Hospitals, pumping stations and data rooms need power within seconds when the grid fails. They want an enclosed diesel generator set that stands outdoors beside the building and carries what a 630 kVA transformer normally feeds. It starts by itself, runs unattended and is serviced where it stands, often close to neighbours. We expect to sell 400 a year.

We make our own alternators. Engines come under a supply contract: six cylinders, 18 litres, 620 kW at 1,500 rpm, with an SAE 0 housing and an SAE 18 flywheel. Customers' slabs have two rows of three M24 anchors, 1,550 mm apart across and 2,200 mm apart along. Load cables with M12 lugs rise from a trench at one end. A crane lifts the set by four points.

Our works has sheet-metal, welding, machining, winding, painting and test shops. Regular suppliers offer castings, forgings, pressings, mouldings, extrusions, roll-formed sections, spinnings, rubber, laminations, electronics and catalogue parts.

| Need | Target or limit |
|---|---|
| Standby output | at least 630 kVA, power factor 0.8, 400 V, 50 Hz |
| Current into a short circuit | at least 2.3 kA for 10 s, to trip the site's breakers |
| Running time on its own fuel | at least 7 h at three-quarter load |
| Size when running, doors shut | 6,000 x 2,200 x 2,800 mm high |
| Free space for doors, sides and control end | 1,200 mm |
| Dry mass | at most 7,500 kg |
| Noise at 7 m | at most 80 dB(A) |
| Weather | full output at 40 °C; driving rain must not reach electrical parts |
| Moving parts | guarded to ISO 13857 |
| Works cost, engine included | at most €85,000 |

**Design reasoning**

## What the engine leaves for the load

The contract engine gives 620 kW. The cooling fan takes about 15 kW (110 N m at 1,300 rpm) and the alternator loses about 30 kW. That leaves some 575 kW, so I rate the set at 572 kW, or 715 kVA. The current is 715,000 / (1.732 x 400) = 1,032 A. At 1,500 rpm, 50 Hz needs four poles.

The other cases are a short circuit, a lift by two diagonal eyes, a foot on the roof, and hours at 40 °C with every door shut.

## Fuel under the engine

At three-quarter load the engine burns about 107 L/h, so 7 h needs 750 L. A separate tank across the set, 1.46 m wide and 1.5 m high, would be only 0.34 m long and would fit within 6 m. It loses on cost: it is a second welded box, while the skid already has two long walls.

I weld floor, baffles and lid between the skid's rails. The room is 1,458 wide, 3,212 long and about 221 deep, or 1,030 L after the baffles. The dip tubes end 40 above the floor's valley, clear of water and sludge. Above them lie 1.458 x 3.212 x 0.190 m = 890 L. The lid also catches spills and drains through the right rail.

The rails are 6 mm S235, laser cut and folded, 370 high. Their feet put the anchor holes 1,550 apart. The four lifting plates are 20 thick. If two diagonal eyes carry 6,440 kg and the rear one takes 60%, since the alternator is heavy, that is 38 kN, or 54 MPa of bearing under a 35 mm shackle pin. The eyes lie under the rails' top flanges, so the slings need a spreader wider than the canopy, and even then they bear on the rails' lips.

## Cooling air without a straight way out for noise

About 330 kW goes into an estimated 9 m³/s of air, which warms it by about 32 K. Blowing it out through the front wall is simplest, but aims fan and engine noise at the neighbours. I turn it up through the roof instead. Air enters by four side grilles with lined ducts or baffles behind them, passes the engine and is pushed through the radiator into a front chamber. A bulkhead round the radiator stops it returning.

The chamber also holds the silencer, 650 across and 1,200 high. Laid on the roof with its 25 mm lagging, it would reach 2,195 + 700 = 2,895, over the height limit.

The roof outlet has six bays between folded bars 55 deep. A 1 kN foot in mid-span gives 306 N m. With its strip of roof, a bar has a section modulus of about 3,500 mm³, hence 88 MPa.

## Getting the exhaust over the radiator

Between the radiator's top at 1,945 and the roof seam at 2,135 there are 190 mm. The 168 pipe with 25 of lagging all round needs 218. So I press two steel halves into an oval of 202 x 110 for that stretch. Lagged, it is 160 high and leaves 15 above and below. It costs about 12% of the pipe's flow area. Stainless bellows on both sides take up heat growth and the engine's rocking.

## An alternator with one bearing

Two bearings and a flexible coupling would fit the length, but add a bearing, a shield, a coupling and an alignment job. I let the crankshaft carry the front of the rotor. Four steel discs, each 1.5 thick, take the torque and are centred by the flywheel's recess. The rear bearing floats in its bore, because the crankshaft already locates the rotor.

The stator has 72 slots and 12 turns in series per phase. For 231 V that takes 231 / (4.44 x 50 x 12 x 0.83) = 0.104 Wb a pole. On a 450 bore and a 560 core the teeth then carry about 1.8 T. A core a fifth shorter would need about 2.25 T, deep in saturation.

The air gap is 3. To keep it even, the barrel is rolled from 10 mm plate, welded to its rings and feet, stress relieved, and only then bored and faced in one set-up. A short circuit may twist the stator with an estimated 32 kN m. Four 20 mm pins on a 347 radius hold that with 23 kN each, or 73 MPa of shear, where S235 yields at about 135.

End shield and flywheel-end adaptor are sand cast iron. At 400 a year a pattern is cheap, and casting gives windows and posts that would otherwise be welded. Drafted walls and machining stock are the price.

## Field current during a short circuit

A regulator fed from the output terminals loses its supply just when the breakers need current. A magnet generator on the shaft would cure that, but is another machine to build. I put an auxiliary winding into the stator's own slots. It spans a third of a pole, so its voltage rises with load current. I estimate 3.1 kA for 10 s.

Two 240 mm² cables a pole carry 2.2 A/mm² to a four-pole 1,250 A breaker. Cleats at both ends grip them, with a bow between, so that the alternator's shake doesn't reach the lugs. Outgoing copper bars end 263 above a blank gland plate, with holes for M12 lugs.

## A canopy in flat pieces

At 400 sets, press tools for each wall panel would not pay. The walls are 2 mm galvanised pans, laser cut, folded 65 deep, powder coated and bolted flange to flange. They need open corners and flanges that the brake can reach. Most are lined with 25 mm foam; the roof over the exhaust gets stone wool, as foam would burn there.

The corner covers are the exception: 24 a set make 9,600 a year, enough to pay for injection moulding in polypropylene. Each opens along the corner's diagonal, and its screws sit in pockets along that pull, so the mould needs no slides.

One door over each 2,520 service bay would swing far past the 1,200 of free space. Two doors of 1,010 with a pillar between them stay inside it.

## Bought in

Engine, cooling pack, fan, rubber mounts, air cleaner, bearings, breaker, controller, batteries, latches, hinges, lagging and hoses come from catalogues or to order. None would be cheaper to make at this volume.

## Order of assembly

1. Weld and paint the skid; bolt on its front extension and the mounts.
2. Press in and pin the stator, thread in the rotor, close the end shield.
3. Bolt the alternator to the engine, first the housing, then the discs through the adaptor's openings. Add belts, fan, air cleaner and pipes.
4. Lower this unit onto the mounts. Fit cooling pack, guards, exhaust and cabinet.
5. Build walls and roof round it. Batteries go in through a doorway, as in service; then hang the doors and fit the rain flap.

## Check against the brief

The lifting plates must change, the tail pipe needs a hood and the engine a coolant heater, as said below. The model that follows doesn't show this yet, and no set is released until it is done.

- **Output:** met on the power balance, 715 kVA; how warm the windings run at that load is to be tested.
- **Power within seconds:** not shown. The set has a start input, a controller and batteries on float charge, but a cold engine also needs a coolant heater on the site's supply. With that added, the time from the start signal to full load is to be measured.
- **Service in place:** through five doors and a roof hatch; the reach to filters, belts and drains is to be tried on the first set.
- **Short-circuit current:** to be tested; 3.1 kA estimated.
- **Running time:** met, 890 / 107 = 8.3 h. The engine would have to burn 127 L/h to miss.
- **Size:** met, 5,334 x 1,934 x 2,455, over stop button, hinges and open rain flap. The new lifting eyes may widen it to 2,200 at most, and the tail pipe's hood may raise it to 2,800 at most.
- **Door space:** met, 1,016 from the wall at mid-swing.
- **Dry mass:** met. The specified mass is 5,952 kg; my estimate from the pieces is 6,440 kg, 8% more, and still inside the limit.
- **Noise:** to be tested.
- **40 °C:** to be tested. The intake slots total about 1.05 m², so air enters at some 8.6 m/s, which costs fan pressure.
- **Rain:** to be tested. It may fall into the front chamber, whose floor has drains.
- **Guards:** to be tested under the engine's front. The gap between the crank guard's rear edge and the gear case is 7 wide, for which the standard asks 20. The edge rises 15 past the case's lower edge, so that a finger's way over it to the damper is 15 + 11 = 26; an edge 10 lower would leave 16. The gap must be checked to stay within 8 as the engine shakes, since a wider one asks 80; if it opens further, the guard's edge needs a rubber lip. Beside it, nearly 50 would be open between the floor of the charging alternator's guard and the gear case, about 130 from the belt, where it asks 850. A lip welded under that floor reaches in below the case and leaves 9. Belt and damper are at least 100 away, which is enough up to 12, so this gap too must be checked to stay within that as the engine shakes. At the lip's rear corner up to 28 stay open over a stretch shorter than 65, for which 200 is asked; the belt is 220 away. The slots themselves comply. Behind slots 8 wide the standard asks 20; the fan blades are 25 away and the crank damper 23. Behind the 10 wide slots round the charging alternator it asks 80; the belt is 85 away.
- **Slab and cables:** met. Holes of 26 for the M24 anchors stand 1,550 apart across and 2,200 along; the load cables rise at the control end to bars with M12 holes.
- **Lifting:** missed. The eyes bear 54 MPa, where S235 yields at 235, but the slings press on the rails' lips. Edge guards can slip and let a lip cut its sling, so the plates must carry their eyes outside the lips, where the width limit leaves (2,200 - 1,920) / 2 = 140 a side. Plates, welds and the rail's web behind them have to be worked out for the longer arm.
- **Cost:** not costed; pieces and hours must be priced before release. Tank in the skid, single bearing, auxiliary winding and folded panels serve it.

Weak spots, of which I accept all but the bare tail pipe:

- The rear mounts carry about 1,500 kg each and the front ones 350 kg, so two ratings are needed.
- 140 L of fuel stay below the pick-up.
- The charge-air hoses have check links only at the cooler; at the engine, beads and clamps alone hold them.
- The lagged bellows lies about 35 under the roof grille, at an estimated 100 °C, and the elbow and pipe at its ends about 46. A warning sign isn't enough: behind 40 mm square holes the standard asks 200, so the grille's three bays on the exhaust's side have slots 8 wide, which ask 20. The whole grille then has 1.00 m² open, where square holes throughout would give 1.05, so the 40 °C test must include the slots. The last 50 mm of tail pipe is bare. A slotted collar, notched for the flap's arm, stands 50 off round it. From above, a hand can still reach pipe and flap. That stays open until a slotted hood covers both, with room for the flap to swing. How hot the collar gets is to be tested.

design.py (build123d, millimetres) builds the pieces and their assembly, and ends with product, the parts list, where each made piece names the folder of its shop programs. Its other words: bodies: what moves as one, the first standing still; joins: how the copies of a body hold; joints: a tree, each at 0 in the pose drawn; stops: copies that meet at the end of a range; loops: pins that close a linkage; couples: gears, screws, belts and cables; order: each copy with the way it comes from, and how far; show: about six seconds of the product at work; yearly: how many are made in a year; spec: the ratings, loads, sizes and flows of such a product; drives: what moves each axis; harnesses: wires and cables with their ends, holds and runs, cut to length. Part 1 of 14:

FILE: design.py
"""Enclosed diesel generator set, 715 kVA, 400 V, 50 Hz.

x runs across the set, y from the radiator end to the control end, z up from the underside of the skid.
"""

import functools
import math

from build123d import *


# ---- Skid
LENGTH, HALF = 5300, 950  # the canopy's length and half its width
SKID_H, SKID_PROUD = 370, 10
RAIL_T, RAIL_R = 6, 8
WEB_X, FOOT_X, LIP_Z, KNEE_Z = 735, 810, 335, 185
BAY_X = WEB_X - RAIL_T
EDGE_X = HALF + SKID_PROUD
JOINT_Y, JOINT_T = 1300, 10
JOINT_HOLES = [(915, 200), (775, 200), (775, 70)]
LIFT_YS, LIFT_T, LIFT_EYE, LIFT_EYE_D = (2040, 3700), 20, (885, 225), 50
ANCHOR_X, ANCHOR_D, ANCHOR_YS, SKID_EARTH_Y = 775, 26, (450, 2650, 4850), 2465
MEMBER_WEB_Y, MEMBER_FOOT = 190, 70
CABLE_WAY, CABLE_WAY_Z = (560, 230), 165  # the load cables leave through the rear member
FLOOR_Z, FLOOR_T, FLOOR_DEPTH = 350, 4, 60
BEAM_W, BEAM_T, BEAM_R = 180, 8, 10
RADIATOR_BEAM_Y, CABINET_BEAM_Y = 1410, 4770
MOUNT_X, MOUNT_YS, MOUNT_Z, MOUNT_H, MOUNT_BOLT_X = 343, (2190, 3660), 420, 80, 80
FOOT_Z = MOUNT_Z + MOUNT_H
TANK_Y0, TANK_Y1, TANK_Z1, TANK_T = 1330, 4550, 276, 4  # 1,030 litres
VALLEY_Y, VALLEY_Z, TANK_FALL = 3020, 46, 8  # the floor's lowest line, and its fall from the outer baffles to there
DECK_Z, DECK_LAP = TANK_Z1 + TANK_T, 20
BAFFLE_YS, TANK_BAFFLE_T, TANK_BAFFLE_FLANGE = (2190, 3660), 3, 40
FILLER_AT, FILLER_D, FILLER_BORE, FILLER_H, FILLER_PITCH, FILLER_THREAD_L, FILLER_CHAMFER = (480, 2490), 76, 66, 270, 3, 24, 2
SENDER_AT, VENT_AT, VENT_H, DIP_ATS = (600, 3850), (-580, 3950), 300, [(450, 2330), (560, 2400)]
BOSS_D, BOSS_H, BOSS_THREAD, BOSS_PITCH, BOSS_PILOT, BOSS_HOLE, BOSS_CHAMFER = 50, 16, 30, 1.5, (34, 3), 34.5, 1
BOSS_LIP, DIP_L = 14, 210  # from a boss's axis to the crest of its thread; the dip tubes end 40 over the fuel drain's lip
DRAINS = [(VALLEY_Y, VALLEY_Z + BOSS_LIP), (1950, 318), (1780, 318)]  # fuel, oil and coolant: y and z on the left web
OIL_COCK, COOLANT_COCK, COCK_L = Vector(-200, 2350, 450), Vector(-520, 1480, 570), 70
DECK_DRAIN, LIMBER = (4620, DECK_Z + BOSS_LIP), (40, 20)  # the tank's lid is the drip tray, drained through the right web

# ---- Canopy
SKIN, PAN_DEPTH, BOLT_DEPTH, BOLT_PITCH = 2, 65, 50, 610
LONG_FOLD_R = 4  # inside radius of the side sills and headers
EAVES_Z, ROOF_Z = 2130, 2195
WALL_H, WALL_MID = EAVES_Z - SKID_H, (EAVES_Z + SKID_H) / 2
POST, POST_CHAMFER = 100, 35
DOOR_W, DOOR_H, SILL_Z, PILLAR_W = 1010, 1350, 580, 500
HEAD_Z, DOOR_MID = SILL_Z + DOOR_H, SILL_Z + DOOR_H / 2
FILLER_END, BAY_START = 233, 1610
BAY_W = 2 * DOOR_W + PILLAR_W
BAY_MID, BAY_END = BAY_START + BAY_W / 2, BAY_START + BAY_W
WIDE_W, WIDE_MID = BAY_START - FILLER_END, (BAY_START + FILLER_END) / 2
INTAKE_W, INTAKE_MID = LENGTH - POST - BAY_END, (LENGTH - POST + BAY_END) / 2
END_W = HALF - POST
NARROW_W, NARROW_MID = END_W - DOOR_W / 2, (END_W + DOOR_W / 2) / 2
SEAM_ZS = (475, *(DOOR_MID + s * BOLT_PITCH / 2 for s in (-1, 1)), 2030)
SILL_SLOT, SILL_SLOT_PITCH, SILL_SLOT_DEPTH = (30, 14), 2110, 18
LINING_T, LINING_INSET = 25, 35
GRILLE_W, GRILLE_Z0, GRILLE_Z1 = 900, 525, 1230
DOOR_GRILLE_W, DOOR_GRILLE_Z0, DOOR_GRILLE_Z1, DOOR_GRILLE_X = 736, 663, 1165, -50
GRILLE_SLOT, GRILLE_PITCH = (36, 11), (42, 17)  # length and width; along and across
DUCT_W, DUCT_DEPTH, DUCT_Z0, DUCT_Z1, DUCT_LIP = 978, 378, 510, 1780, 25
BAFFLE_W, BAFFLE_DEPTH, BAFFLE_Z0, BAFFLE_Z1 = 770, 200, 650, 1600
DOOR_GAP, DOOR_GAP_Z, DOOR_DEPTH, DOOR_OPEN = 3, 5, 26, 180
FRAME_DEPTH, APERTURE, APERTURE_R = 32, (940, 1276), 37
SEAL_W, SEAL_H = 18, 9  # the shut door squeezes it by a third, which takes 90 N at the latch
CLEAT, CLEAT_L, CLEAT_SCREW = 30, 994, (485, 660)
HINGE_Y, HINGE_L, HINGE_LEAF, HINGE_T, HINGE_SCREW = 545, 110, 30, 9, (20, 30)
LATCH_X, LATCH_CUT, LATCH_SCREW_Y = 400, (58, 66), 42
STRIKER_SCREW, STRIKER_T = (494, 48), 6
CAM_DEPTH, CAM_T, CAM_SQUARE = FRAME_DEPTH + SKIN + STRIKER_T, 5, 8
CAM_W, CAM_RAMP = 24, (9, 4.2)  # the ramp rises further than the seal is squeezed
LATCH_REACH, LATCH_LEAD, LATCH_GRIP = 86, 50, 66  # a lead of 5 degrees: 2 N m shuts the door, 35 N on each end of the grip
WINDOW, WINDOW_Y, GASKET_T = (620, 300), 385, 2
STOP_Z, PILOT_HOLE = 1400, 22.5
COVER_LEG, COVER_PROUD, COVER_R, COVER_WALL, COVER_PITCH, COVER_SCREW = 108, 8, 60, 3, 310, 82
COVER_TOP, COVER_GAP, COVER_DRAFT = 2200, 0.5, 1
ROOF_SEAMS = (0, 1340, 2690, 4040, LENGTH)
ROOF_DEPTH = ROOF_Z - EAVES_Z
ROOF_PLATE, ROOF_PLATE_PITCH, ROOF_STRIP_W, ROOF_STRIP_T = (100, 48, 3), 50, 60, 3
OUTLET, OUTLET_Y, OUTLET_RIM, OUTLET_HOLE, OUTLET_PITCH, OUTLET_T = (1640, 1104), 675, 30, 40, 48, 4
OUTLET_BAYS, OUTLET_BAY, OUTLET_BAR = 6, 280, (40, 55)  # the bars between the bays: width and depth
OUTLET_SLOT, OUTLET_SLOT_PITCH, TAIL_COLLAR = (74, 8), (80, 12), (268, 60)  # the slots over the lagged exhaust; the collar's bore and height
SPLITTER_ZS, SPLITTER_DEPTH, SPLITTER_SCREW = (1280, 1880), 55, 40
HATCH_Y, HATCH, HATCH_RIM = 1460, (180, 124), 22

# ---- Engine and cooling
CRANK_Z, ENGINE_Y, HOUSING_Y = 830, 1950, 3330  # crank axis, front of the gear case, face of the flywheel housing
RPM, RATED_TORQUE = 1500, 3950
BORE, STROKE, CONROD, CYLINDER_PITCH, DECK = 145, 183, 271, 171.5, 470
BLOCK_X, ENGINE_FOOT_W, ENGINE_FOOT_T = 220, 120, 20
FAN_Z, FAN_D, FAN_GAP, FAN_Y0, FAN_Y1, FAN_BLADES = 1245, 1060, 15, 1600, 1695, 8
CRANK_PULLEY_D, FAN_PULLEY_D, CHARGE_PULLEY_D, BELT_T = 200, 230, 80, 3
FAN_BELT_YS, CHARGE_BELT_YS = (1840, 1885), (1800, 1822)
CHARGER_AT = (430, 790)
RADIATOR_YS, RADIATOR_X, COOLER_X0, RADIATOR_TANK_H = (1320, 1480), 690, 395, 127
SHROUD_X, SHROUD_H, SHROUD_Y, GUARD_YS = 700, 1146, 1660, (1625, 1720)
CORE_Z0, CORE_Z1 = FAN_Z - SHROUD_H / 2, FAN_Z + SHROUD_H / 2
RADIATOR_Z0, RADIATOR_Z1 = CORE_Z0 - RADIATOR_TANK_H, CORE_Z1 + RADIATOR_TANK_H
COLUMN_T, COLUMN_FLANGE, COLUMN_FOOT_T = 4, 60, 10
LOW_PIPE_Z, TOP_PIPE_Z, STUB_END_Y, PIPE_GAP, SLEEVE_L, SLEEVE_WALL = 608, 1882, 1705, 20, 100, 5
CHARGE_D, CHARGE_WALL, CHARGE_R, CHARGE_X = 89, 4, 135, 600  # thick walls for the tight bends
COOLANT_D, COOLANT_WALL, COOLANT_R, TOP_HOSE_X, LOW_HOSE_X = 63.5, 3, 100, 320, -340
GUARD_SLOT, GUARD_PITCH = (39, 8), (45, 12)  # ISO 13857 table 4: a slot of 8 needs 20 to what turns; the blades are 27 away
CHARGE_GUARD_SLOTS = (39, 10), (45, 16)  # size and pitch; a slot of 10 needs 80, and the pulley is 90 away
GUARD_HUB_D = 170
BELT_GUARD_X, BELT_GUARD_Y, BELT_GUARD_Z = 230, 1945, 1560
CHARGE_GUARD_X, CHARGE_GUARD_Y, CHARGE_GUARD_ZS, CHARGE_GUARD_SLOPE, CHARGE_GUARD_BAND = 560, 2050, (665, 937), 70, 32
GUARD_TAB, GUARD_LAP, MESH, MESH_PITCH = 34, 30, 10, 12.5
CRANK_GUARD_X, CRANK_GUARD_Z = 258, 635
CLEANER_Y, CLEANER_Z, CLEANER_D, CLEANER_XS, CLEANER_SHELF_Z, INTAKE_D = 3545, 1513, 390, (-100, 450), 1300, 127
BATTERY, BATTERY_XS, BATTERY_Y, BATTERY_Z = (175, 353, 190), (375, 550), 3330, DECK_Z + 40  # inside the right grille door

EXHAUST_D, EXHAUST_WALL, EXHAUST_X, EXHAUST_Z, ELBOW_R = 168, 3, -420, 2040, 152
RISER_Y, TURBO_FLANGE_Z, TURBO_BORE = 2500, 1650, 144
FLANGE_D, FLANGE_T, FLANGE_CIRCLE, FLANGE_GASKET_T = 260, 12, 225, 3
BELLOWS_D, LONG_BELLOWS_L, CUFF_L, CUFF_WALL, CUFF_LAP = 192, 352, 30, 2, 12
CROSSOVER, CROSSOVER_L, CROSSOVER_TAPER = (202, 110), 430, 90  # the oval over the radiator has the pipe's girth
JACKET_T, GUIDE_T, GUIDE_PLAY, ROOT_GAP = 25, 4, 8, 0.2
SILENCER_Y, SILENCER_D, SILENCER_ZS, SILENCER_T = 460, 650, (500, 1700), 2
INLET_Y, TAIL_Y, TAIL_Z = 620, 300, 2250
FLAP_PIVOT, FLAP_OPEN = (-105, 18), 80  # from the middle of the pipe's mouth: y, z

# ---- Alternator: z runs along the shaft from the face of the flywheel housing
SAE_BORE, SAE_CIRCLE, SAE_OUTSIDE = 647.7, 679.5, 711  # SAE 0 housing
DISC_D, DISC_CIRCLE, DISC_FLOOR, DISC_T, DISC_COUNT, HUB_CIRCLE = 571.5, 542.9, -15.7, 1.5, 4, 200  # SAE 18 flywheel
ADAPTOR_D, ADAPTOR_L, ADAPTOR_FLANGE, ADAPTOR_CIRCLE, ADAPTOR_RIBS = 790, 230, 24, 746, 8
BARREL_D, BARREL_T, BARREL_END, RING_T, SHIELD_CIRCLE = 710, 10, 1150, 23, 660
BARREL_INSIDE, BARREL_BORE = BARREL_D - 2 * BARREL_T, 694
CORE_ZS, STATOR_D, STATOR_BORE, AIR_GAP, STATOR_SLOTS, STATOR_SLOT, OVERHANG = (360, 920), 670, 450, 3, 72, (42, 10.5), 105
POLE_W, SHOE_W, SHOE_V, DAMPER_D, DAMPER_R, DAMPER_ANGLES = 150, 260, 165, 10, 208, (-24, -8, 8, 24)
HUB_SEAT, FAN_SEAT, CORE_SEAT, EXCITER_SEAT, BEARING_SEAT, HUB_END, KEY = 120, 135, 150, 100, 80, 110, (32, 18, 90)
PRESS, BEARING_PRESS = 0.09, 0.015  # interference of the shrunk seats, and of the main bearing's (m5)
DISC_BORE, PILOT_PLAY = 110, 0.03  # the shaft's nose centres the rotor in the discs
EXCITER_ZS, EXCITER_D, EXCITER_GAP, EXCITER_OUTSIDE, EXCITER_POLES, EXCITER_SLOTS = (1050, 1115), 220, 1, 330, 8, 24
DIODE_Z, DIODE_CIRCLE, DIODE_STUD, CARRIER_D, CARRIER_T, RECTIFIER_T = 990, 236, 8, 326, 6, 8
LASHING_R, LASHING_ANGLES = 146, (45, 135, 225, 315, 0)  # where each rotor lead is bound to the diode carrier
VARISTOR, VARISTOR_R, VARISTOR_TAB_T, VARISTOR_SCREW = (36, 36, 11), 110, 1, 25
MAIN_BEARING, MAIN_BEARING_Z = (80, 170, 39), 1160  # 6316
BAND_T, BAND_GAP, HOOD_R, HOOD_START = 1.5, 8, 430, 25
VENT_SLOT, VENT_PITCH, INLET_FIELDS = (50, 8), (60, 15), ((17, 57), (65, 85))  # the fields in degrees from straight below
ALT_FOOT_YS, ALT_FOOT_X, ALT_FOOT_T, GUSSET_T = (3590, 3915), 410, 20, 15
BOX_YS, BOX_X, BOX_ZS = (3950, 4450), 300, (1025, 1498)
TERMINAL_Z, TERMINAL_PITCH = 1280, 115

# ---- Switch cabinet
CABINET_X, CABINET_YS, CABINET_Z1, SHELF_Z = 440, (4780, 5180), 1850, 1450
BREAKER, BREAKER_Z, BREAKER_PLATE_Y, POLE_PITCH = (280, 147, 327), 1090, 5000, 70
BUS_W, BUS_T, BUS_FOOT_Z, BUS_LUG_ZS = 50, 10, 640, (20, 60)
PANEL_OPEN = 117

# ---- Circuits
LINE_VOLTS, LINE_AMPS, AUXILIARY_VOLTS, FIELD_VOLTS, FIELD_AMPS, ROTOR_AMPS, BATTERY_VOLTS = 400, 1032, 100, 45, 4.5, 62, 24
GROMMET_HOLE, GROMMET_RIM, GUARD_GROMMET, LOOM_SLOT = 32, 40, (345, 850), 20
BOARD_T, BOARD_MARGIN, BOARD_R = 2, 7, 3
RELAY_PLUGS = {"J1": "GND +24V",  # the nets of the relay board's plugs, from pin 1 on
               "J2": "LEVEL_RETURN LEVEL CAN_L CAN_H LAMP CRANK RUN GND MODULE",
               "J3": "CONTROL GND LOOP RUN_IN CRANK_IN LAMP CAN_H CAN_L LEVEL LEVEL_RETURN TRIP_IN SAFE STOP",
               "J4": "STOP GND SAFE",
               "J5": "GND GND TRIP"}
RELAY_LOADS = {"MODULE": 5, "CRANK": 3, "CONTROL": 0.4, "TRIP": 1.5}  # amps

# ---- Materials and finishes
STEEL, GALVANISED, COPPER, INSULATION = "mild steel S235", "galvanised steel DX51D", "copper ETP", "GPO-3 laminate"
YELLOW, BLACK, FOAM_GREY, ZINC = "#dca00a paint", "#14161a paint", "#26272a foam", "zinc steel"
RIGHT, LEFT, REAR, FRONT, UP, DOWN = (Vector(v) for v in [(1, 0, 0), (-1, 0, 0), (0, 1, 0), (0, -1, 0), (0, 0, 1), (0, 0, -1)])
SIDES = (-1, 1)
CUT = Mode.SUBTRACT
DRAFT, ROOT_R = math.tan(math.radians(1.2)), 3  # of sand castings: the draft, and the fillet at the root of a rib

# ---- The list of pieces, and where their copies stand
PIECES, AT, FASTENINGS = {}, {}, []


def made(name, material, finish, places, **words):
    """Enters a piece that the shop makes."""
    PIECES[name] = {"folder": name.lower().replace(" ", "_"), "material": material, "finish": finish, **words}
    AT[name] = list(places)
    return functools.cache


def bought(name, unit, material, finish, grams, places, **words):
    """Enters a bought unit, or one part of it."""
    PIECES[name] = {"bought": unit, "material": material, "finish": finish, "grams": grams, **words}
    AT[name] = list(places)
    return functools.cache


def frame(origin, z_dir, x_dir=None):
    return Location(Plane(origin, x_dir=x_dir, z_dir=z_dir))


def point(place, x=0, y=0, z=0):
    return (place * Pos(x, y, z)).position


def heading(place, way=UP):
    return point(place, *way) - place.position


def polar(r, degrees):
    return r * math.cos(math.radians(degrees)), r * math.sin(math.radians(degrees))


def circle_of(d, count, start=0):
    return [polar(d / 2, start + 360 * k / count) for k in range(count)]


def spread(count, pitch, middle=0):
    return [middle + (k - (count - 1) / 2) * pitch for k in range(count)]


# ---- Features
def block(x0, x1, y0, y1, z0, z1, mode=Mode.ADD, r=0, along=Axis.Z):
    """A box between two corners; r rounds the edges that run along one axis."""
    box = Solid.make_box(abs(x1 - x0), abs(y1 - y0), abs(z1 - z0), Plane((min(x0, x1), min(y0, y1), min(z0, z1))))
    add(box.fillet(r, box.edges().filter_by(along)) if r else box, mode=mode)


def cylinder(a, b, d):
    way = Vector(b) - Vector(a)
    return Solid.make_cylinder(d / 2, way.length, Plane(a, z_dir=way))


def bar(a, b, d, mode=Mode.ADD):
    """A round bar or bore from a to b."""
    add(cylinder(a, b, d), mode=mode)


def outline(points):
    return Face(Wire.make_polygon(points))


def blended(points):
    """An outline in which a third number rounds that corner."""
    face = outline([p[:2] for p in points])
    for x, y, *radius in points:
        face = face.fillet_2d(*radius, face.vertices().sort_by_distance((x, y))[:1]) if radius else face
    return face


def disc(d, x=0, y=0):
    return Pos(x, y) * Face(Wire.make_circle(d / 2))


def oblong(w, h, r=0, x=0, y=0):
    face = Face.make_rect(w, h)
    return Pos(x, y) * (face.fillet_2d(r, face.vertices()) if r else face)


def prism(face, start, end, plane=Plane.XY, mode=Mode.ADD):
    """Extrudes a sketch along the normal of its plane."""
    extrude(plane.offset(start) * face, amount=end - start, dir=plane.z_dir, mode=mode)


def turned(profile, mode=Mode.ADD, at=Location()):
    """Revolves (radius, z) points about z."""
    add(at * Solid.revolve(Plane.XZ * blended(profile), 360, Axis.Z), mode=mode)


def ring(inside, outside, z0, z1, mode=Mode.ADD, at=Location()):
    turned([(inside / 2, z0), (outside / 2, z0), (outside / 2, z1), (inside / 2, z1)], mode, at)


def tapered(first, last, mode=Mode.ADD):
    """A drafted feature between two like sketches."""
    add(Solid.make_loft([first.outer_wire(), last.outer_wire()], ruled=True), mode=mode)


def hexagon(flats):
    return outline(circle_of(flats / math.cos(math.pi / 6), 6))


ALONG_Y = Plane((0, 0, 0), x_dir=(1, 0, 0), z_dir=(0, -1, 0))  # sketches in x and z; the normal points to the front


def prism_y(face, y0, y1, mode=Mode.ADD):
    prism(face, -y1, -y0, ALONG_Y, mode)


def folded(points, t, r=None):
    """The section of a sheet t thick along a centre line; r is the inside radius of its bends, or one for each."""
    line = [Vector(*p) for p in points]
    radii = r if isinstance(r, list) else [r or t] * (len(line) - 2)
    ways = [(b - a).normalized() for a, b in zip(line, line[1:])]
    edges, ends = [], []
    for side in (t / 2, -t / 2):
        start = here = line[0] + UP.cross(ways[0]) * side
        for corner, before, after, radius in zip(line[1:], ways, ways[1:], radii):
            turn = math.atan2(before.cross(after).Z, before.dot(after))
            hand, middle = math.copysign(1, turn), radius + t / 2
            centre = corner - before * middle * math.tan(abs(turn) / 2) + UP.cross(before) * hand * middle
            arc = [centre + UP.cross(way) * (side - hand * middle) for way in (before, (before + after).normalized(), after)]
            edges += [Edge.make_line(here, arc[0])] if (arc[0] - here).length > 1e-4 else []
            edges.append(Edge.make_three_point_arc(*arc))
            here = arc[2]
        end = line[-1] + UP.cross(ways[-1]) * side
        edges += [Edge.make_line(here, end)] if (end - here).length > 1e-4 else []
        ends.append((start, end))
    return Face(Wire(edges + [Edge.make_line(a, b) for a, b in zip(*ends)]))


EDGES = {"left": LEFT, "right": RIGHT, "bottom": FRONT, "top": REAR}


def flange(edge, reach, span, t, depth, lip=0, trim=0, angle=90, r=None):
    """A flange on one edge of a sheet that lies from z = 0 to t. reach: from the origin to its outside; span: from and to along
    the edge. A negative depth folds it down. lip: a second fold, inward if positive, and shorter by trim at each end.
    A slanted edge is given by its outward direction."""
    r, out = r or t, EDGES.get(edge, edge)
    along = Vector(abs(out.Y), abs(out.X), 0) if edge in EDGES else UP.cross(out)
    corner = Vector(reach - r - t + (r + t / 2) * math.tan(math.radians(angle / 2)), t / 2)
    rise = Vector(*polar(1, math.copysign(angle, depth)))
    top = corner + rise * (abs(depth) - t / 2 - (t / 2 if lip else 0))
    root = [(reach - r - t, t / 2), tuple(corner)]
    tip = (top.X - math.copysign(abs(lip) - t / 2, lip), top.Y)
    knee = tuple(top - rise * (r + t / 2))
    sections = [(root + [knee], 0), ([knee, tuple(top), tip], trim)] if lip else [(root + [tuple(top)], 0)]
    for points, short in sections:
        plane = Plane(along * (span[0] + short), x_dir=out, z_dir=out.cross(UP))
        extrude(plane * folded(points, t, r), amount=span[1] - span[0] - 2 * short, dir=along)


def pan(w, h, t, holes=(), r=None, **edges):
    """A sheet w x h over its flanges, about the origin, with open corners. Each edge named takes a depth, or (depth, lip, trim, angle)."""
    inset = {edge: (r or t) + t if edge in edges else 0 for edge in EDGES}
    xs, ys = (inset["left"] - w / 2, w / 2 - inset["right"]), (inset["bottom"] - h / 2, h / 2 - inset["top"])
    for edge, sizes in edges.items():
        upright = edge in ("left", "right")
        flange(edge, (w if upright else h) / 2, ys if upright else xs, t, *(sizes if isinstance(sizes, tuple) else (sizes,)), r=r)
    prism(pierced(outline([(xs[0], ys[0]), (xs[1], ys[0]), (xs[1], ys[1]), (xs[0], ys[1])]), holes), 0, t)


def all_round(sizes):
    return dict.fromkeys(EDGES, sizes)


def pierced(face, holes):
    return Face(face.outer_wire(), [hole.outer_wire() for hole in holes]) if holes else face


def staggered(x0, x1, y0, y1, size, pitch):
    """The middles of a field of slots that lie along x, every other row shifted by half a pitch."""
    count = int((x1 - x0 - size[0]) // pitch[0]) + 1
    rows = spread(int((y1 - y0 - size[1]) // pitch[1]) + 1, pitch[1], (y0 + y1) / 2)
    return [(x, y) for k, y in enumerate(rows) for x in spread(count - k % 2, pitch[0], (x0 + x1) / 2)]


def obround(length, width):
    a, r = (length - width) / 2, width / 2
    return Face(Wire([edge for s in SIDES for edge in (Edge.make_line((-s * a, -s * r), (s * a, -s * r)),
                                                       Edge.make_three_point_arc((s * a, -s * r), (s * (a + r), 0), (s * a, s * r)))]))


def slots(middles, size, shape=Face.make_rect):
    """The slots of the large fields have square ends"""
    return [Pos(x, y) * shape(*size) for x, y in middles]


def punch(faces, start, end, plane=Plane.XY):
    add([Solid.extrude(plane.offset(start) * face, plane.z_dir * (end - start)) for face in faces], mode=CUT, clean=False)


def piped(points, d, bore, radius, mode=Mode.ADD):
    """A tube bent to one radius along straight legs."""
    with BuildLine() as path:
        FilletPolyline(*points, radius=radius)
    section = Plane(points[0], z_dir=Vector(points[1]) - Vector(points[0])) * pierced(disc(d), [disc(bore)] if bore else [])
    sweep(section, path.wire(), mode=mode)


# ---- Screws and nuts. Thread: pitch, clearance hole, across flats, height of a bolt's head, height of a nut
METRIC = {4: (0.7, 4.5, 7, 2.8, 3.2), 5: (0.8, 5.5, 8, 3.5, 4.7), 6: (1, 6.6, 10, 4, 5.2), 8: (1.25, 9, 13, 5.3, 6.8), 10: (1.5, 11, 16, 6.4, 8.4),
          12: (1.75, 13.5, 18, 7.5, 10.8), 16: (2, 17.5, 24, 10, 14.8), 20: (2.5, 22, 30, 12.5, 18)}
PAN_HEADS = {4: (8, 3.1), 4.8: (9.1, 4), 5: (9.5, 3.7), 5.5: (10.4, 4.5)}
STANDARDS = {"Bolt": "ISO4017", "Pan screw": "ISO7045", "Countersunk screw": "ISO10642", "Tapping screw": "TAPPING", "Cover screw": "TAPPING",
             "Nut": "ISO7040", "Clinch nut": "CLINCH"}
CLINCH_HOLE, COUNTERSINK = 8.7, 13.44
WELD_NUTS = {10: (17, 8, 10), 12: (19, 10, 14)}  # DIN 929: across flats, height, grams
METAL_NUTS = {8: (13, 8, 6), 10: (16, 10, 12), 12: (18, 12, 18)}  # ISO 7719, where heat or current rule out a nylon insert
BOLT_FLANGE = (26, 2.5, 11.5)  # DIN 6921 M12: diameter, thickness, height of the head
CONE_WASHER = (29, 3)  # DIN 6796 M12, captive on a combi bolt or nut: diameter, and thickness as it is pressed flat
BOLT_SHOULDER, BOLT_COLLAR = (12, 4.5), (20, 2)  # of a shoulder bolt M8: diameter and length
EXPANSION_SLEEVE = (22, 30)  # captive on an exhaust bolt M12: diameter and length


def sizes_of(name):
    """The kind, thread and length in a name such as Bolt M8x20."""
    kind, size = name.partition(",")[0].rsplit(" ", 1)
    d, _, length = size.lstrip("M").partition("x")
    return kind, float(d), float(length or 0)


@functools.cache
def make_fastener(name):
    kind, d, length = sizes_of(name)
    with BuildPart() as fastener:
        if kind == "Nut":
            flats, _, high = METRIC[d][2:]
            prism(pierced(hexagon(flats), [disc(d)]), 0, high)
            turned([(d / 2, high), (0.47 * flats, high), (0.4 * flats, high + 0.3 * d), (d / 2, high + 0.3 * d)])
        elif kind in ("Weld nut", "Metal lock nut", "Exhaust nut"):
            flats, high, _ = (WELD_NUTS if kind == "Weld nut" else METAL_NUTS)[d]
            prism(pierced(hexagon(flats), [disc(d)]), 0, high)
        elif kind == "Exhaust bolt":
            prism(disc(EXPANSION_SLEEVE[0]), 0, EXPANSION_SLEEVE[1])
            prism(hexagon(METRIC[d][2]), 0, EXPANSION_SLEEVE[1] + METRIC[d][3])
            prism(disc(d), EXPANSION_SLEEVE[1] - length, 0)
        elif kind == "Shoulder bolt":
            neck = BOLT_SHOULDER[1]
            prism(disc(BOLT_SHOULDER[0]), 0, neck)
            prism(disc(BOLT_COLLAR[0]), neck, neck + BOLT_COLLAR[1])
            prism(hexagon(METRIC[d][2]), neck, neck + BOLT_COLLAR[1] + METRIC[d][3])
            prism(disc(d), -length, 0)
        elif kind == "Flange bolt":
            prism(disc(BOLT_FLANGE[0]), 0, BOLT_FLANGE[1])
            prism(hexagon(16), 0, BOLT_FLANGE[2])
            prism(disc(d), -length, 0)
        elif kind in ("Combi bolt", "Combi nut"):
            flats, head, high = METRIC[d][2:]
            prism(disc(CONE_WASHER[0]), 0, CONE_WASHER[1])
            prism(hexagon(flats), 0, CONE_WASHER[1] + (head if length else high))
            prism(disc(d), *((CONE_WASHER[1] - length, 0) if length else (0, CONE_WASHER[1] + high)), mode=Mode.ADD if length else CUT)
        elif kind == "Clinch nut":
            turned([(d / 2, -0.9), (CLINCH_HOLE / 2, -0.9), (CLINCH_HOLE / 2, 0), (5.5, 0), (5.5, 4), (d / 2, 4)])
        elif kind == "Bolt":
            prism(hexagon(METRIC[d][2]), 0, METRIC[d][3])
            prism(disc(d), -length, 0)
        elif kind == "Countersunk screw":
            turned([(0, -length), (d / 2, -length), (d / 2, (d - COUNTERSINK) / 2), (COUNTERSINK / 2, 0), (0, 0)])
            prism(hexagon(4), -2.5, 0, mode=CUT)
        else:
            head, high = PAN_HEADS[d]
            turned([(0, -length), (d / 2, -length), (d / 2, 0), (head / 2, 0), (head / 2, high / 2), (head / 3.3, high), (0, high)])
            for w, h in ((d * 0.8, 1), (1, d * 0.8)):
                prism(oblong(w, h), high / 2, high, mode=CUT)
    return fastener.part


def catalogue(name):
    def unit(standard, finish, reach, grams):
        return {"bought": f"{standard} {size}", "material": STEEL, "finish": finish, "grams": grams, "threads": [thread(d, METRIC[d][0], (0, 0, 0), (0, 0, reach), male=reach < 0)]}

    (kind, d, length), size = sizes_of(name), name.partition(",")[0].split()[-1]
    if kind == "Weld nut":
        return unit("weld nut DIN 929", "steel", *WELD_NUTS[d][1:])
    if kind == "Metal lock nut":
        return unit("all-metal lock nut ISO 7719", ZINC, *METAL_NUTS[d][1:])
    if kind == "Flange bolt":
        return unit("serrated flange lock bolt DIN 6921 10.9", ZINC, -length, round(22 + 0.75 * length)) | {"material": "alloy steel 42CrMo4"}
    if kind == "Shoulder bolt":
        return unit("hexagon collar bolt 8.8 with shoulder 12 x 4.5 and thread lock,", ZINC, -length, 20)
    if kind == "Exhaust bolt":
        return unit("heat-resisting hexagon bolt 21CrMoV5-7 for 540 C, with captive expansion sleeve,", "blackened steel", EXPANSION_SLEEVE[1] - length,
                    round(75 + 0.75 * length)) | {"material": "alloy steel 42CrMo4"}
    if kind == "Exhaust nut":
        return unit("heat-resisting all-metal lock nut for 540 C, copper plated,", "copper", *METAL_NUTS[d][1:]) | {"material": "alloy steel 42CrMo4"}
    if kind == "Combi bolt":
        return unit("hexagon bolt 8.8 with captive conical spring washer DIN 6900-5", ZINC, CONE_WASHER[1] - length, round(28 + 0.75 * length))
    if kind == "Combi nut":
        return unit("all-metal lock nut with captive conical spring washer", ZINC, CONE_WASHER[1] + METRIC[d][4], 30)
    return {"bought": f"{STANDARDS[kind]} {size}"}


def enlist(name, places, finish=None):
    PIECES.setdefault(name, {**catalogue(name), **({"finish": finish} if finish else {})})
    known = AT.setdefault(name, [])
    known += places
    return [f"{name}-{len(known) - len(places) + k + 1}" for k in range(len(places))]


def spots(points, way, places=(Location(),)):
    """Places for screws: each point lies under a head, and way points out of the work."""
    return [place * frame(p, way) for place in places for p in points]


class Fastening:
    """Like screws that pass through some pieces, and end in a nut behind the grip or in the thread of the piece "into".
    The set shakes: loose nuts are lock nuts, and the other machine screws come with a patch of thread lock (DIN 267-27).
    travel: how much further a screw that sets something may go in. wider."""

    def __init__(self, screw, places, through, into=(), nut=None, grip=0, finish=None, patch=True, travel=0, wider=0):
        self.kind, self.d, self.length = sizes_of(screw)
        self.length -= EXPANSION_SLEEVE[1] * (self.kind == "Exhaust bolt")
        self.places, self.through, self.into, self.nut, self.grip, self.travel, self.wider = places, through, into, nut, grip, travel, wider
        self.loose_nuts = bool(nut) and sizes_of(nut)[0] in ("Nut", "Metal lock nut", "Combi nut", "Exhaust nut")
        patched = patch and not self.loose_nuts and self.kind in ("Bolt", "Pan screw", "Countersunk screw")
        self.screws = enlist(screw + ", thread lock" * patched, places, finish)
        self.nuts = enlist(nut, [p * Pos(0, 0, -grip) * Rot(180, 0, 0) for p in places]) if nut else []
        FASTENINGS.append(self)

    def hole(self, name):
        """The hole's profile in that piece, from the head downward."""
        if name in self.through:
            d, depth = METRIC[self.d][1] + self.wider if self.d in METRIC else self.d + 0.7, self.length
        elif self.nut:
            d, depth = CLINCH_HOLE, self.length
        elif self.d in METRIC:
            pitch, r = METRIC[self.d][0], self.d / 2
            return [(0, 0), (r, 0), *((x, -self.length - self.travel - k * pitch) for x, k in ((r, 2), (r - pitch / 2, 2), (r - pitch / 2, 4), (0, 4)))]
        else:
            d, depth = round(0.78 * self.d, 1), self.length + 2
        sunk = self.kind == "Countersunk screw" and name in self.through
        mouth = [(COUNTERSINK / 2, 0), (d / 2, (d - COUNTERSINK) / 2)] if sunk else [(d / 2, 0)]
        return [(0, 0), *mouth, (d / 2, -depth), (0, -depth)]


def screws_in(name, part):
    """The fastenings that reach a piece, with their places in its own coordinates."""
    box, found = part.bounding_box(optimal=False), {}
    for fastening in FASTENINGS:
        if name in fastening.through or name in fastening.into:
            for spot in (place.inverse() * p for place in AT[name] for p in fastening.places):
                ends = list(zip(spot.position, point(spot, z=-fastening.length)))
                if all(min(pair) < high - 0.1 and max(pair) > low + 0.1 for pair, low, high in zip(ends, box.min, box.max)):
                    found[tuple(round(v, 1) + 0 for pair in ends for v in pair)] = fastening, spot
    return list(found.values())


def drill(name, builder):
    """Cuts the holes of all screws that pass through a piece or end in it; a bought piece lists its threads."""
    screws = screws_in(name, builder.part)
    add([spot * Solid.revolve(Plane.XZ * outline(f.hole(name)), 360, Axis.Z) for f, spot in screws], mode=CUT)
    if "bought" in PIECES[name]:
        PIECES[name].setdefault("threads", []).extend(
            thread(f.d, METRIC[f.d][0], point(spot, z=-f.grip), point(spot, z=-f.length - METRIC[f.d][0])) for f, spot in screws if name in f.into)


def thread(d, pitch, start, end, male=False):
    return {"male": male, "d": d, "pitch": pitch, "from": rounded(start), "to": rounded(end)}


def rounded(vector):
    return [round(v, 4) + 0 for v in vector]


def wall(side, along, z):
    """A place on the outside of a wall: x along it, y up, z inward."""
    origin, inward = {"left": ((-HALF, along, z), RIGHT), "right": ((HALF, along, z), LEFT),
                      "front": ((along, 0, z), REAR), "rear": ((along, LENGTH, z), FRONT)}[side]
    return frame(origin, inward, UP.cross(inward))


def both_walls(along, z):
    return [wall("left", along, z), wall("right", along, z)]


HALF_TURN = Rot(0, 0, 180)
UPSIDE_DOWN = Rot(0, 180, 0)


# =====================================================================================================================
# Skid and fuel tank
# =====================================================================================================================
RAILS = ("Left rail", "Right rail", "Left extension", "Right extension")
MOUNTS = [Pos(s * MOUNT_X, y, MOUNT_Z) for y in MOUNT_YS for s in SIDES]
BOSSES = [Pos(*at, DECK_Z) for at in (SENDER_AT, VENT_AT, *DIP_ATS)] + [frame((-WEB_X, y, z), LEFT) for y, z in DRAINS] + [frame((WEB_X, *DECK_DRAIN), RIGHT)]
BOSS_MOUTHS = [boss * Pos(0, 0, BOSS_H) for boss in BOSSES]
BOSS_FIT = [thread(BOSS_THREAD, BOSS_PITCH, (0, 0, 0), (0, 0, -14), male=True)]

JOINT_BOLTS = Fastening("Bolt M16x45", spots([(s * x, JOINT_Y - JOINT_T, z) for s in SIDES for x, z in JOINT_HOLES], FRONT),
                        ["Joint plate"], nut="Nut M16", grip=2 * JOINT_T)
MOUNT_BOLTS = Fastening("Bolt M12x30", spots([(s * MOUNT_BOLT_X, 0, 5) for s in SIDES], UP, MOUNTS), ["Front mount", "Rubber mount", "Pedestal"], nut="Nut M12", grip=5 + BEAM_T)
EARTH_LUG, EARTH_T = Pos(400, 3960, DECK_Z), 8
SKID_EARTH_BOLT = Fastening("Bolt M12x35", spots([(EARTH_T, 0, 50)], RIGHT, [EARTH_LUG]), ["Earth lug"], nut="Metal lock nut M12", grip=EARTH_T)


def rail(name, side, length):
    """A folded rail from y = 0 rearward, with its anchor holes."""
    mid, start = RAIL_T / 2, AT[name][0].position.Y
    line = [(FOOT_X, mid), (WEB_X - mid, mid), (WEB_X - mid, SKID_H - mid), (EDGE_X - mid, SKID_H - mid), (EDGE_X - mid, LIP_Z)]
    prism_y(folded([(side * x, z) for x, z in line], RAIL_T, RAIL_R), 0, length)
    punch([disc(ANCHOR_D, side * ANCHOR_X, y - start) for y in ANCHOR_YS if 0 < y - start < length], 0, RAIL_T)


RAIL_START, EXTENSION_START = JOINT_Y + JOINT_T, RAIL_T - SKID_PROUD
RAIL_L, EXTENSION_L = LENGTH - EXTENSION_START - RAIL_START, JOINT_Y - JOINT_T - EXTENSION_START


@made("Left rail", STEEL, BLACK, [Pos(0, RAIL_START, 0)])
def make_left_rail():
    with BuildPart() as part:
        rail("Left rail", -1, RAIL_L)
        punch([disc(BOSS_HOLE, y - RAIL_START, z) for y, z in DRAINS], -WEB_X, -BAY_X, Plane.YZ)
        drill("Left rail", part)
    return part.part


@made("Right rail", STEEL, BLACK, [Pos(0, RAIL_START, 0)])
def make_right_rail():
    with BuildPart() as part:
        rail("Right rail", 1, RAIL_L)
        punch([disc(METRIC[12][1], ANCHOR_X, SKID_EARTH_Y - RAIL_START)], 0, RAIL_T)  # for the site's earth lead
        punch([disc(BOSS_HOLE, DECK_DRAIN[0] - RAIL_START, DECK_DRAIN[1])], BAY_X, WEB_X, Plane.YZ)
        drill("Right rail", part)
    return part.part


@made("Left extension", STEEL, BLACK, [Pos(0, EXTENSION_START, 0)])
def make_left_extension():
    with BuildPart() as part:
        rail("Left extension", -1, EXTENSION_L)
        drill("Left extension", part)
    return part.part


@made("Right extension", STEEL, BLACK, [Pos(0, EXTENSION_START, 0)])
def make_right_extension():
    with BuildPart() as part:
        rail("Right extension", 1, EXTENSION_L)
        drill("Right extension", part)
    return part.part


def across_rails(ys):
    """Places for plates that stand square to both rails: x outward, y up."""
    return [frame((0, y, 0), FRONT * s, RIGHT * s) for y in ys for s in SIDES]


RAIL_END = [(BAY_X, 0), (FOOT_X, 0), (EDGE_X, KNEE_Z), (EDGE_X, SKID_H), (BAY_X, SKID_H)]


@made("End plate", STEEL, BLACK, across_rails([EXTENSION_START - RAIL_T / 2, LENGTH - EXTENSION_START + RAIL_T / 2]))
def make_end_plate():
    with BuildPart() as part:
        prism(outline(RAIL_END), -RAIL_T / 2, RAIL_T / 2)
    return part.part


@made("Joint plate", STEEL, BLACK, across_rails([JOINT_Y - JOINT_T / 2, JOINT_Y + JOINT_T / 2]))
def make_joint_plate():
    with BuildPart() as part:
        prism(pierced(outline(RAIL_END), [disc(METRIC[16][1], *at) for at in JOINT_HOLES]), -JOINT_T / 2, JOINT_T / 2)
    return part.part


@made("Lifting plate", STEEL, BLACK, across_rails(LIFT_YS))
def make_lifting_plate():
    snipe, out, top = RAIL_R + 2, EDGE_X - RAIL_T, SKID_H - RAIL_T
    shape = [(WEB_X, RAIL_T + snipe), (WEB_X + snipe, RAIL_T), (FOOT_X - snipe, RAIL_T), (out, KNEE_Z), (out, top - snipe), (out - snipe, top),
             (WEB_X + snipe, top), (WEB_X, top - snipe)]
    with BuildPart() as part:
        prism(pierced(outline(shape), [disc(LIFT_EYE_D, *LIFT_EYE)]), -LIFT_T / 2, LIFT_T / 2)
    return part.part


def end_member():
    mid = RAIL_T / 2
    nose, web = mid - SKID_PROUD, MEMBER_WEB_Y + mid
    line = [(nose, LIP_Z - 5), (nose, SKID_H - mid), (web, SKID_H - mid), (web, mid), (MEMBER_WEB_Y + MEMBER_FOOT, mid)]
    prism(folded(line, RAIL_T, RAIL_R), -BAY_X, BAY_X, Plane.YZ)


@made("Front member", STEEL, BLACK, [Location()])
def make_front_member():
    with BuildPart() as part:
        end_member()
        drill("Front member", part)
    return part.part


@made("Rear member", STEEL, BLACK, [Pos(0, LENGTH, 0) * HALF_TURN])
def make_rear_member():
    with BuildPart() as part:
        end_member()
        prism_y(oblong(*CABLE_WAY, 40, y=CABLE_WAY_Z), MEMBER_WEB_Y, MEMBER_WEB_Y + RAIL_T, CUT)
        drill("Rear member", part)
    return part.part


FRONT_FLOOR_YS = (MEMBER_WEB_Y + RAIL_T, JOINT_Y - JOINT_T)
REAR_FLOOR_YS = (CABINET_BEAM_Y + BEAM_W / 2, LENGTH - MEMBER_WEB_Y - RAIL_T)


@made("Front floor", STEEL, BLACK, [Pos(0, sum(FRONT_FLOOR_YS) / 2, FLOOR_Z) * UPSIDE_DOWN])
def make_front_floor():
    drains = [disc(20, x, y) for x in spread(2, 1360) for y in spread(2, 1000)]  # rain that falls through the roof grille
    with BuildPart() as part:
        pan(2 * BAY_X, FRONT_FLOOR_YS[1] - FRONT_FLOOR_YS[0], FLOOR_T, drains, **all_round(FLOOR_DEPTH))
        drill("Front floor", part)
    return part.part


@made("Rear floor", STEEL, BLACK, [Pos(0, sum(REAR_FLOOR_YS) / 2, FLOOR_Z) * UPSIDE_DOWN])
def make_rear_floor():
    with BuildPart() as part:
        pan(2 * BAY_X, REAR_FLOOR_YS[1] - REAR_FLOOR_YS[0], FLOOR_T, [oblong(CABLE_WAY[0], 180, 20, y=18)], **all_round(FLOOR_DEPTH))  # cable way
    return part.part


def cross_beam():
    pan(2 * BAY_X, BEAM_W, BEAM_T, r=BEAM_R, bottom=SKID_H - DECK_Z, top=SKID_H - DECK_Z)


@made("Mount beam", STEEL, BLACK, [Pos(0, y, SKID_H) * UPSIDE_DOWN for y in MOUNT_YS])
def make_mount_beam():
    """Welded to the tank's lid, with which it forms a box."""
    with BuildPart() as part:
        cross_beam()
        for s in SIDES:
            prism_y(oblong(2 * LIMBER[0], 2 * LIMBER[1], 10, s * BAY_X, SKID_H - DECK_Z), -BEAM_W, BEAM_W, CUT)  # lets spills run to the drain
    return part.part


@made("Radiator beam", STEEL, BLACK, [Pos(0, RADIATOR_BEAM_Y, SKID_H) * UPSIDE_DOWN])
def make_radiator_beam():
    with BuildPart() as part:
        cross_beam()
        drill("Radiator beam", part)
    return part.part


@made("Cabinet beam", STEEL, BLACK, [Pos(0, CABINET_BEAM_Y, SKID_H) * UPSIDE_DOWN])
def make_cabinet_beam():
    with BuildPart() as part:
        cross_beam()
        drill("Cabinet beam", part)
    return part.part


@made("Pedestal", STEEL, BLACK, [mount * UPSIDE_DOWN for mount in MOUNTS])
def make_pedestal():
    with BuildPart() as part:
        pan(210, 140, BEAM_T, r=BEAM_R, bottom=MOUNT_Z - SKID_H, top=MOUNT_Z - SKID_H)
        drill("Pedestal", part)
    return part.part


def rubber_mount(name):
    """Base, rubber and cap are drawn as one solid"""
    with BuildPart() as part:
        prism(oblong(196, 100, 20), 0, 5)
        turned([(0, 0), (62, 0), (62, 18), (54, 24), (50, 50), (66, 52), (66, 72), (58, MOUNT_H), (0, MOUNT_H)])
        drill(name, part)
    return part.part


@bought("Front mount", "anti-vibration mount 500 kg, M20", STEEL, "#4a4d50 paint", 3200, MOUNTS[:2])
def make_front_mount():
    """Carries 350 kg."""
    return rubber_mount("Front mount")


@bought("Rubber mount", "anti-vibration mount 2000 kg, M20", STEEL, "#4a4d50 paint", 3200, MOUNTS[2:])
def make_rubber_mount():
    """Carries 1,500 kg, under the alternator."""
    return rubber_mount("Rubber mount")


def tank_floor_z(y):
    """The floor falls to its valley by 1 in 100 from the front, and 1 in 85 from the rear."""
    baffle = BAFFLE_YS[0] if y < VALLEY_Y else BAFFLE_YS[1] + TANK_BAFFLE_FLANGE
    return VALLEY_Z + TANK_FALL * (y - VALLEY_Y) / (baffle - VALLEY_Y)


@made("Tank floor", STEEL, BLACK, [Pos(0, VALLEY_Y, 0)])
def make_tank_floor():
    """Water and sludge gather in its valley, which is level with the drain's lip."""
    mid = TANK_T / 2
    ys = (TANK_Y0 + mid, VALLEY_Y, TANK_Y1 - mid)
    line = [(ys[0], TANK_Z1), *((y, tank_floor_z(y) - mid) for y in ys), (ys[-1], TANK_Z1)]
    with BuildPart() as part:
        prism(folded([(y - VALLEY_Y, z) for y, z in line], TANK_T), -BAY_X, BAY_X, Plane.YZ)
    return part.part


def tank_baffle(foot):
    """Its ears pass the load on the lid to the rails. Fuel, water and air go through the open corners."""
    high, corner = TANK_Z1 - foot, 40
    ear = spread(2, high - 2 * corner)
    with BuildPart() as part:
        pan(2 * (BAY_X - corner), high, TANK_BAFFLE_T, [disc(120, x) for x in spread(3, 450)], bottom=TANK_BAFFLE_FLANGE, top=TANK_BAFFLE_FLANGE)
        for s in SIDES:
            block(s * (BAY_X - corner), s * (BAY_X - 2 * TANK_BAFFLE_T), *ear, 0, TANK_BAFFLE_T)
        for edge in ("left", "right"):
            flange(edge, BAY_X, ear, TANK_BAFFLE_T, 30)
    return part.part


@made("Tank baffle", STEEL, "steel", [frame((0, y, (VALLEY_Z + TANK_FALL + TANK_Z1) / 2), REAR, LEFT) for y in BAFFLE_YS])
def make_tank_baffle():
    return tank_baffle(VALLEY_Z + TANK_FALL)


MIDDLE_BAFFLE_RISE = 1
MIDDLE_BAFFLE_Y = VALLEY_Y + (BAFFLE_YS[0] - VALLEY_Y) * MIDDLE_BAFFLE_RISE / TANK_FALL


@made("Middle baffle", STEEL, "steel", [frame((0, MIDDLE_BAFFLE_Y, (VALLEY_Z + MIDDLE_BAFFLE_RISE + TANK_Z1) / 2), REAR, LEFT)])
def make_middle_baffle():
    """Keeps the valley straight."""
    return tank_baffle(VALLEY_Z + MIDDLE_BAFFLE_RISE)


@made("Tank lid", STEEL, BLACK, [Pos(0, 0, TANK_Z1)])
def make_tank_lid():
    """The radiator beam and the cabinet beam stand on it and are welded tight: with the rails they make a drip tray 75 deep."""
    y0, y1 = RAIL_START, CABINET_BEAM_Y - BEAM_W / 2 + DECK_LAP
    holes = [disc(FILLER_BORE, *FILLER_AT)] + [disc(BOSS_HOLE, *at) for at in (SENDER_AT, VENT_AT, *DIP_ATS)]
    with BuildPart() as part:
        prism(pierced(oblong(2 * BAY_X, y1 - y0, y=(y0 + y1) / 2), holes), 0, TANK_T)
    return part.part

@made("Tank boss", STEEL, BLACK, BOSSES, threads=[thread(BOSS_THREAD, BOSS_PITCH, (0, 0, BOSS_H), (0, 0, -BOSS_PILOT[1]))])
def make_tank_boss():
    """Its pilot sets it in the hole for welding."""
    with BuildPart() as part:
        ring(BOSS_THREAD, BOSS_D, 0, BOSS_H)
        chamfer(part.edges().group_by(Axis.Z)[-1].sort_by(SortBy.RADIUS)[-1], BOSS_CHAMFER)
        ring(BOSS_THREAD, BOSS_PILOT[0], -BOSS_PILOT[1], 0)
    return part.part


@made("Earth lug", STEEL, BLACK, [EARTH_LUG])
def make_earth_lug():
    with BuildPart() as part:
        prism_y(folded([(-60, EARTH_T / 2), (EARTH_T / 2, EARTH_T / 2), (EARTH_T / 2, 70)], EARTH_T, BEAM_R), -25, 25)
        drill("Earth lug", part)
    return part.part


@made("Filler neck", STEEL, BLACK, [Pos(*FILLER_AT, DECK_Z)],
      threads=[thread(FILLER_D, FILLER_PITCH, (0, 0, FILLER_H), (0, 0, FILLER_H - FILLER_THREAD_L), male=True)])
def make_filler_neck():
    with BuildPart() as part:
        ring(FILLER_BORE, FILLER_D, 0, FILLER_H)
        chamfer(part.edges().group_by(Axis.Z)[-1].sort_by(SortBy.RADIUS)[-1], FILLER_CHAMFER)
    return part.part


@bought("Filler cap", "fuel filler cap M76x3 with NBR seal", "aluminium A380", "aluminium", 260, [Pos(*FILLER_AT, DECK_Z + FILLER_H)],
        threads=[thread(FILLER_D, FILLER_PITCH, (0, 0, -18), (0, 0, 0))])
def make_filler_cap():
    with BuildPart() as part:
        turned([(0, 0), (FILLER_D / 2, 0), (FILLER_D / 2, -18), (39, -18), (39, -42), (43, -42), (43, 4), (39, 8), (0, 8)])
        add([cylinder((*at, -42), (*at, 2), 7) for at in circle_of(86, 12)])
        block(-5, 5, 0, 40, 8, 20, r=4)
    return part.part


def boss_fitting():
    """A stud end DIN 3852 E; the seal in its shoulder is not drawn"""
    prism(disc(BOSS_THREAD), -14, 0)
    prism(hexagon(36), 0, 12)


@bought("Level sender", "reed fuel level sender 200 mm, 10-180 ohm, M30x1.5 with NBR seal", "stainless steel 304", "stainless steel", 320, BOSS_MOUTHS[:1], threads=BOSS_FIT)
def make_level_sender():
    with BuildPart() as part:
        boss_fitting()
        prism(disc(30), 12, 36)
        prism(disc(12), -225, -14)
        prism(disc(26), -150, -120)
    return part.part


@bought("Tank breather", "tank breather on a 300 mm standpipe, M30x1.5 with NBR seal", STEEL, ZINC, 950, BOSS_MOUTHS[1:2], threads=BOSS_FIT)
def make_tank_breather():
    """Opens above the filler's mouth, so that a brimmed tank doesn't run out of it."""
    with BuildPart() as part:
        boss_fitting()
        prism(disc(22), 12, VENT_H)
        turned([(0, 0), (26, 0), (26, 24), (20, 30), (0, 30)], at=Pos(0, 0, VENT_H))
        prism(disc(12), -14, VENT_H + 14, mode=CUT)
        bar((-26, 0, VENT_H + 8), (26, 0, VENT_H + 8), 8, CUT)
    return part.part


@bought("Dip tube", "fuel dip tube 210 mm with hose tail 12, M30x1.5 with NBR seal", "brass C360", "brass", 260, BOSS_MOUTHS[2:4], threads=BOSS_FIT)
def make_dip_tube():
    with BuildPart() as part:
        boss_fitting()
        prism(disc(12), -DIP_L, BARB_L)
        prism(disc(9), -DIP_L, BARB_L, mode=CUT)
    return part.part


BARB_FLANGE, BARB_D, BARB_BORE, BARB_L = (58, 5), 16, 11, 40
BARB_PROFILE = [(BARB_D / 2 - 1.5, BARB_L), (BARB_D / 2, BARB_L - 4), (BARB_D / 2, BARB_FLANGE[1]), (BARB_FLANGE[0] / 2, BARB_FLANGE[1])]


@made("Drain tail", STEEL, BLACK, [frame((-BAY_X, y, z), RIGHT) for y, z in DRAINS[1:]])
def make_drain_tail():
    """Takes the oil or the coolant drain hose behind its boss"""
    with BuildPart() as part:
        turned([(BARB_BORE / 2, BARB_L), *BARB_PROFILE, (BARB_FLANGE[0] / 2, 0), (BARB_BORE / 2, 0)])
    return part.part


def drain_cock(root, way):
    """A ball valve with a hose tail, as it comes on engine and radiator."""
    add(Solid.extrude(Plane(root, z_dir=way) * hexagon(27), way * 40))
    bar(root, root + way * COCK_L, BARB_D)
    bar(root + way * 20, root + way * 20 + UP * 28, 12)
    bar(root + way * 20 + UP * 24, root + way * 20 + UP * 24 + way.cross(UP) * 45, 7)


TRAY_W, TRAY_SIDE, TIE_SLOT, TIE_BRIDGE = 80, 20, (14, 5), 14
TRAY_X, TRAY_YS, RISER_AT, RISER_L = 710, (3060, 4800), (4900, 960), 900
TRAY_TIES, RISER_TIES = spread(6, 325), spread(4, 280)


def tie_slots(points):
    """A bridge between two slots for each cable tie; the loom runs along x."""
    return slots([(x, y + s * (TIE_BRIDGE + TIE_SLOT[1]) / 2) for x, y in points for s in SIDES], TIE_SLOT, obround)


def cable_tray(length, ties):
    with BuildPart() as part:
        pan(length, TRAY_W, SKIN, tie_slots([(x, 0) for x in ties]), bottom=TRAY_SIDE, top=TRAY_SIDE)
    return part.part


@made("Cable tray", STEEL, BLACK, [frame((TRAY_X, sum(TRAY_YS) / 2, SKID_H + TRAY_SIDE), DOWN, REAR)])
def make_cable_tray():
    return cable_tray(TRAY_YS[1] - TRAY_YS[0], TRAY_TIES)


@bought("Drain plug", "hexagon plug M30x1.5 with NBR seal", STEEL, ZINC, 170, BOSS_MOUTHS[4:], threads=BOSS_FIT)
def make_drain_plug():
    with BuildPart() as part:
        boss_fitting()
    return part.part
